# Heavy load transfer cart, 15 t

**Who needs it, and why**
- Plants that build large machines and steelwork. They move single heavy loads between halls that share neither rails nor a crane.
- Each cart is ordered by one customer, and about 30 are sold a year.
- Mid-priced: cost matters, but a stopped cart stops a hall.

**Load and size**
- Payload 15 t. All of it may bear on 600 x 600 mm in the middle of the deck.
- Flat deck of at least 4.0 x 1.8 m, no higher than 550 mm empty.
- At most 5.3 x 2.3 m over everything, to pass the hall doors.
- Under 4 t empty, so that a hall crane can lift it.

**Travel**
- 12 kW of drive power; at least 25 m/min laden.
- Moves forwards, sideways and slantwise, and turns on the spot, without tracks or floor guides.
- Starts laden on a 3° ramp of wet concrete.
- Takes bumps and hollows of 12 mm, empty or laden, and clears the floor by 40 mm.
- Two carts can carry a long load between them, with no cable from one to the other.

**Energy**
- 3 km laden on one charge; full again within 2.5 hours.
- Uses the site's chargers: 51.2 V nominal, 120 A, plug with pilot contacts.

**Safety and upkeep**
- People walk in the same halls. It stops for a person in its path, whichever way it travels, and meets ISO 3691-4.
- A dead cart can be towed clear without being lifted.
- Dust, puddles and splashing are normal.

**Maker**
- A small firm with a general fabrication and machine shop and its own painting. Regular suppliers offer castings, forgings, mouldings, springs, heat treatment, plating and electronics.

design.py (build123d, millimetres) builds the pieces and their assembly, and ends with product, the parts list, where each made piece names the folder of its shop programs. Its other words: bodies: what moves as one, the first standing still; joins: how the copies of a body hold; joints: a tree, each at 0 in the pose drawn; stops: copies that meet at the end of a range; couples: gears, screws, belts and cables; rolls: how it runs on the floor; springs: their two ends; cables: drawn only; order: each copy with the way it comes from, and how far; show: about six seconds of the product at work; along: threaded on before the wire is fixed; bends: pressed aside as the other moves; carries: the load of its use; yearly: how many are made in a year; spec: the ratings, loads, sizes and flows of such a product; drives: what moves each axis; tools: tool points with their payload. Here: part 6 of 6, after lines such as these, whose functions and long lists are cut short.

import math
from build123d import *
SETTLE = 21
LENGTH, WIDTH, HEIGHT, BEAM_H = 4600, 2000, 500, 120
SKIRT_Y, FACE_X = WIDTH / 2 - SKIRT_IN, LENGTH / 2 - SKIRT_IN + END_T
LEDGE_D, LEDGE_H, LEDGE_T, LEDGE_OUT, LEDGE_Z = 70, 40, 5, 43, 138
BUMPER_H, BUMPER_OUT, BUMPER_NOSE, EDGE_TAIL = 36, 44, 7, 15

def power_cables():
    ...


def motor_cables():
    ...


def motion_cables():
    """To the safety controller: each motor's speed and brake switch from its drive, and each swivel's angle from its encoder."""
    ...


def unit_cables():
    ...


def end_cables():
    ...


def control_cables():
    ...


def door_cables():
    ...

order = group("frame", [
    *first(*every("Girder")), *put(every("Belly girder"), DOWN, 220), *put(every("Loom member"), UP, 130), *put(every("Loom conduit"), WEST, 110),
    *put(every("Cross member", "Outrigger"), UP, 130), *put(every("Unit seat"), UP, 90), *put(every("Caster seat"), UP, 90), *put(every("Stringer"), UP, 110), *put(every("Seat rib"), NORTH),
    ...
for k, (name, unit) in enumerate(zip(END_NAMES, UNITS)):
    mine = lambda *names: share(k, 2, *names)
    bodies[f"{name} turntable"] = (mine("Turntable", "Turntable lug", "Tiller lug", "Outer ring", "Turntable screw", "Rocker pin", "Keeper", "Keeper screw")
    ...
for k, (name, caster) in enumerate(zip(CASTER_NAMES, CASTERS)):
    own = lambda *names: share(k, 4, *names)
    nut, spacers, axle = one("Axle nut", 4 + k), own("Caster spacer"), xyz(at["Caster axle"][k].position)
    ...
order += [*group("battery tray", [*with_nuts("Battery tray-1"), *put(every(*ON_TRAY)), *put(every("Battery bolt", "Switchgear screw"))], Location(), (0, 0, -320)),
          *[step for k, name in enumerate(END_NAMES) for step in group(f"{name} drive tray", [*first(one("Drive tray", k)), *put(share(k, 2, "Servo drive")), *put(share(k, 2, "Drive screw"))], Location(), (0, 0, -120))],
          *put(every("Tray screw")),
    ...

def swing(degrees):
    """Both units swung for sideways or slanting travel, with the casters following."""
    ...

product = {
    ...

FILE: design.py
    # 51.2 V, 280 A (315 A fuse): battery, fuse, isolator, two contactors in series with the precharge unit across them, fuse block; battery to distribution block;
    # single cores of 120 mm2 for 90 C, which carry 360 A.
    # 51.2 V, 70 A (140 A for seconds, 80 A fuse) to each servo drive from the two blocks; 16 mm2.
    # Each motor: three 16 mm2 cores with lugs, an encoder lead, and a lead for the 24 V 1 A brake and its monitor contact, with M12 plugs; threaded one by one through guide and conduit to its own drive.
    # Swivel encoders and limit switches: inputs of the nearest drives. Drives: a bus cable with CAN and 24 V from the controller board to each pair.
    # 51.2 V, 120 A: charging socket to the battery's charging terminals; 35 mm2. They are dead until the charger answers the battery's management unit on the pilot lead.
    # The socket's other pilot goes to the front junction box: with a plug in, the drives have no torque. The management unit reports to the board.
    # 24 V, 14 A: converter, fed from the isolator's fused tap, to the board (drives' logic, brakes, radio, touchscreen, lamps, sounder) and the safety controller.
    # 24 V, 5.6 A from outside, to tow a dead cart: the release unit feeds the safety controller, and through two relays that this switches the brakes: all four, or all but one,
    # to bring a unit round. They lift only while the hand remote's hold-to-run is held; a stop button, a contact edge or over 0.3 m/s closes them. The hand levers don't latch.
    # Stop buttons, contact edges (M8 plugs), scanners, lamps and sounder: the junction box at their end, and its trunk to the safety controller.
    # The console's stop button, key and reset, the hand remote's stop and hold-to-run, and the radio's stop relays each have their own lead to it.
    # It takes the torque off all four drives through their stop leads, so that the brakes close, and drops both contactors.
    # It reads each motor's speed and brake contact and each swivel's angle on six leads of their own. A brake that doesn't follow its command bars travel.
    # The scanners stop the cart from full speed. With their fields muted it allows 0.1 m/s: the edge switches in 5 mm and the cart stops in 12 more, 11 short of the scanner.
    # The side scanners stand out 109 mm past the ends of that edge, so such travel too needs the hold-to-run, held by an operator who sees both of them.
    # The side scanners count with a unit more than 15 degrees off straight, or both more than 3 the same way. With a side's field muted, the drives then have torque only up to 0.1 m/s
    # and while an operator who sees that side holds the hold-to-run.
    # Start and the hand remote's travel commands go through the touchscreen. No fan is needed.
    "cables": power_cables() + motor_cables() + motion_cables() + unit_cables() + end_cables() + control_cables() + door_cables(),
    "order": order,
    "show": [{"move": {"roll": 750}, "seconds": 1.5}, {"move": swing(90), "seconds": 1.5}, {"move": swing(-45), "seconds": 1.5}, {"move": swing(0), "seconds": 0.8}, {"move": {"roll": 0}, "seconds": 1.5}],
    "spec": {"size": [None, 2 * (FACE_X + LEDGE_OUT + BUMPER_OUT), HEIGHT - SETTLE], "grams": 3500000, "volts": 51.2, "watts": 12000},
}
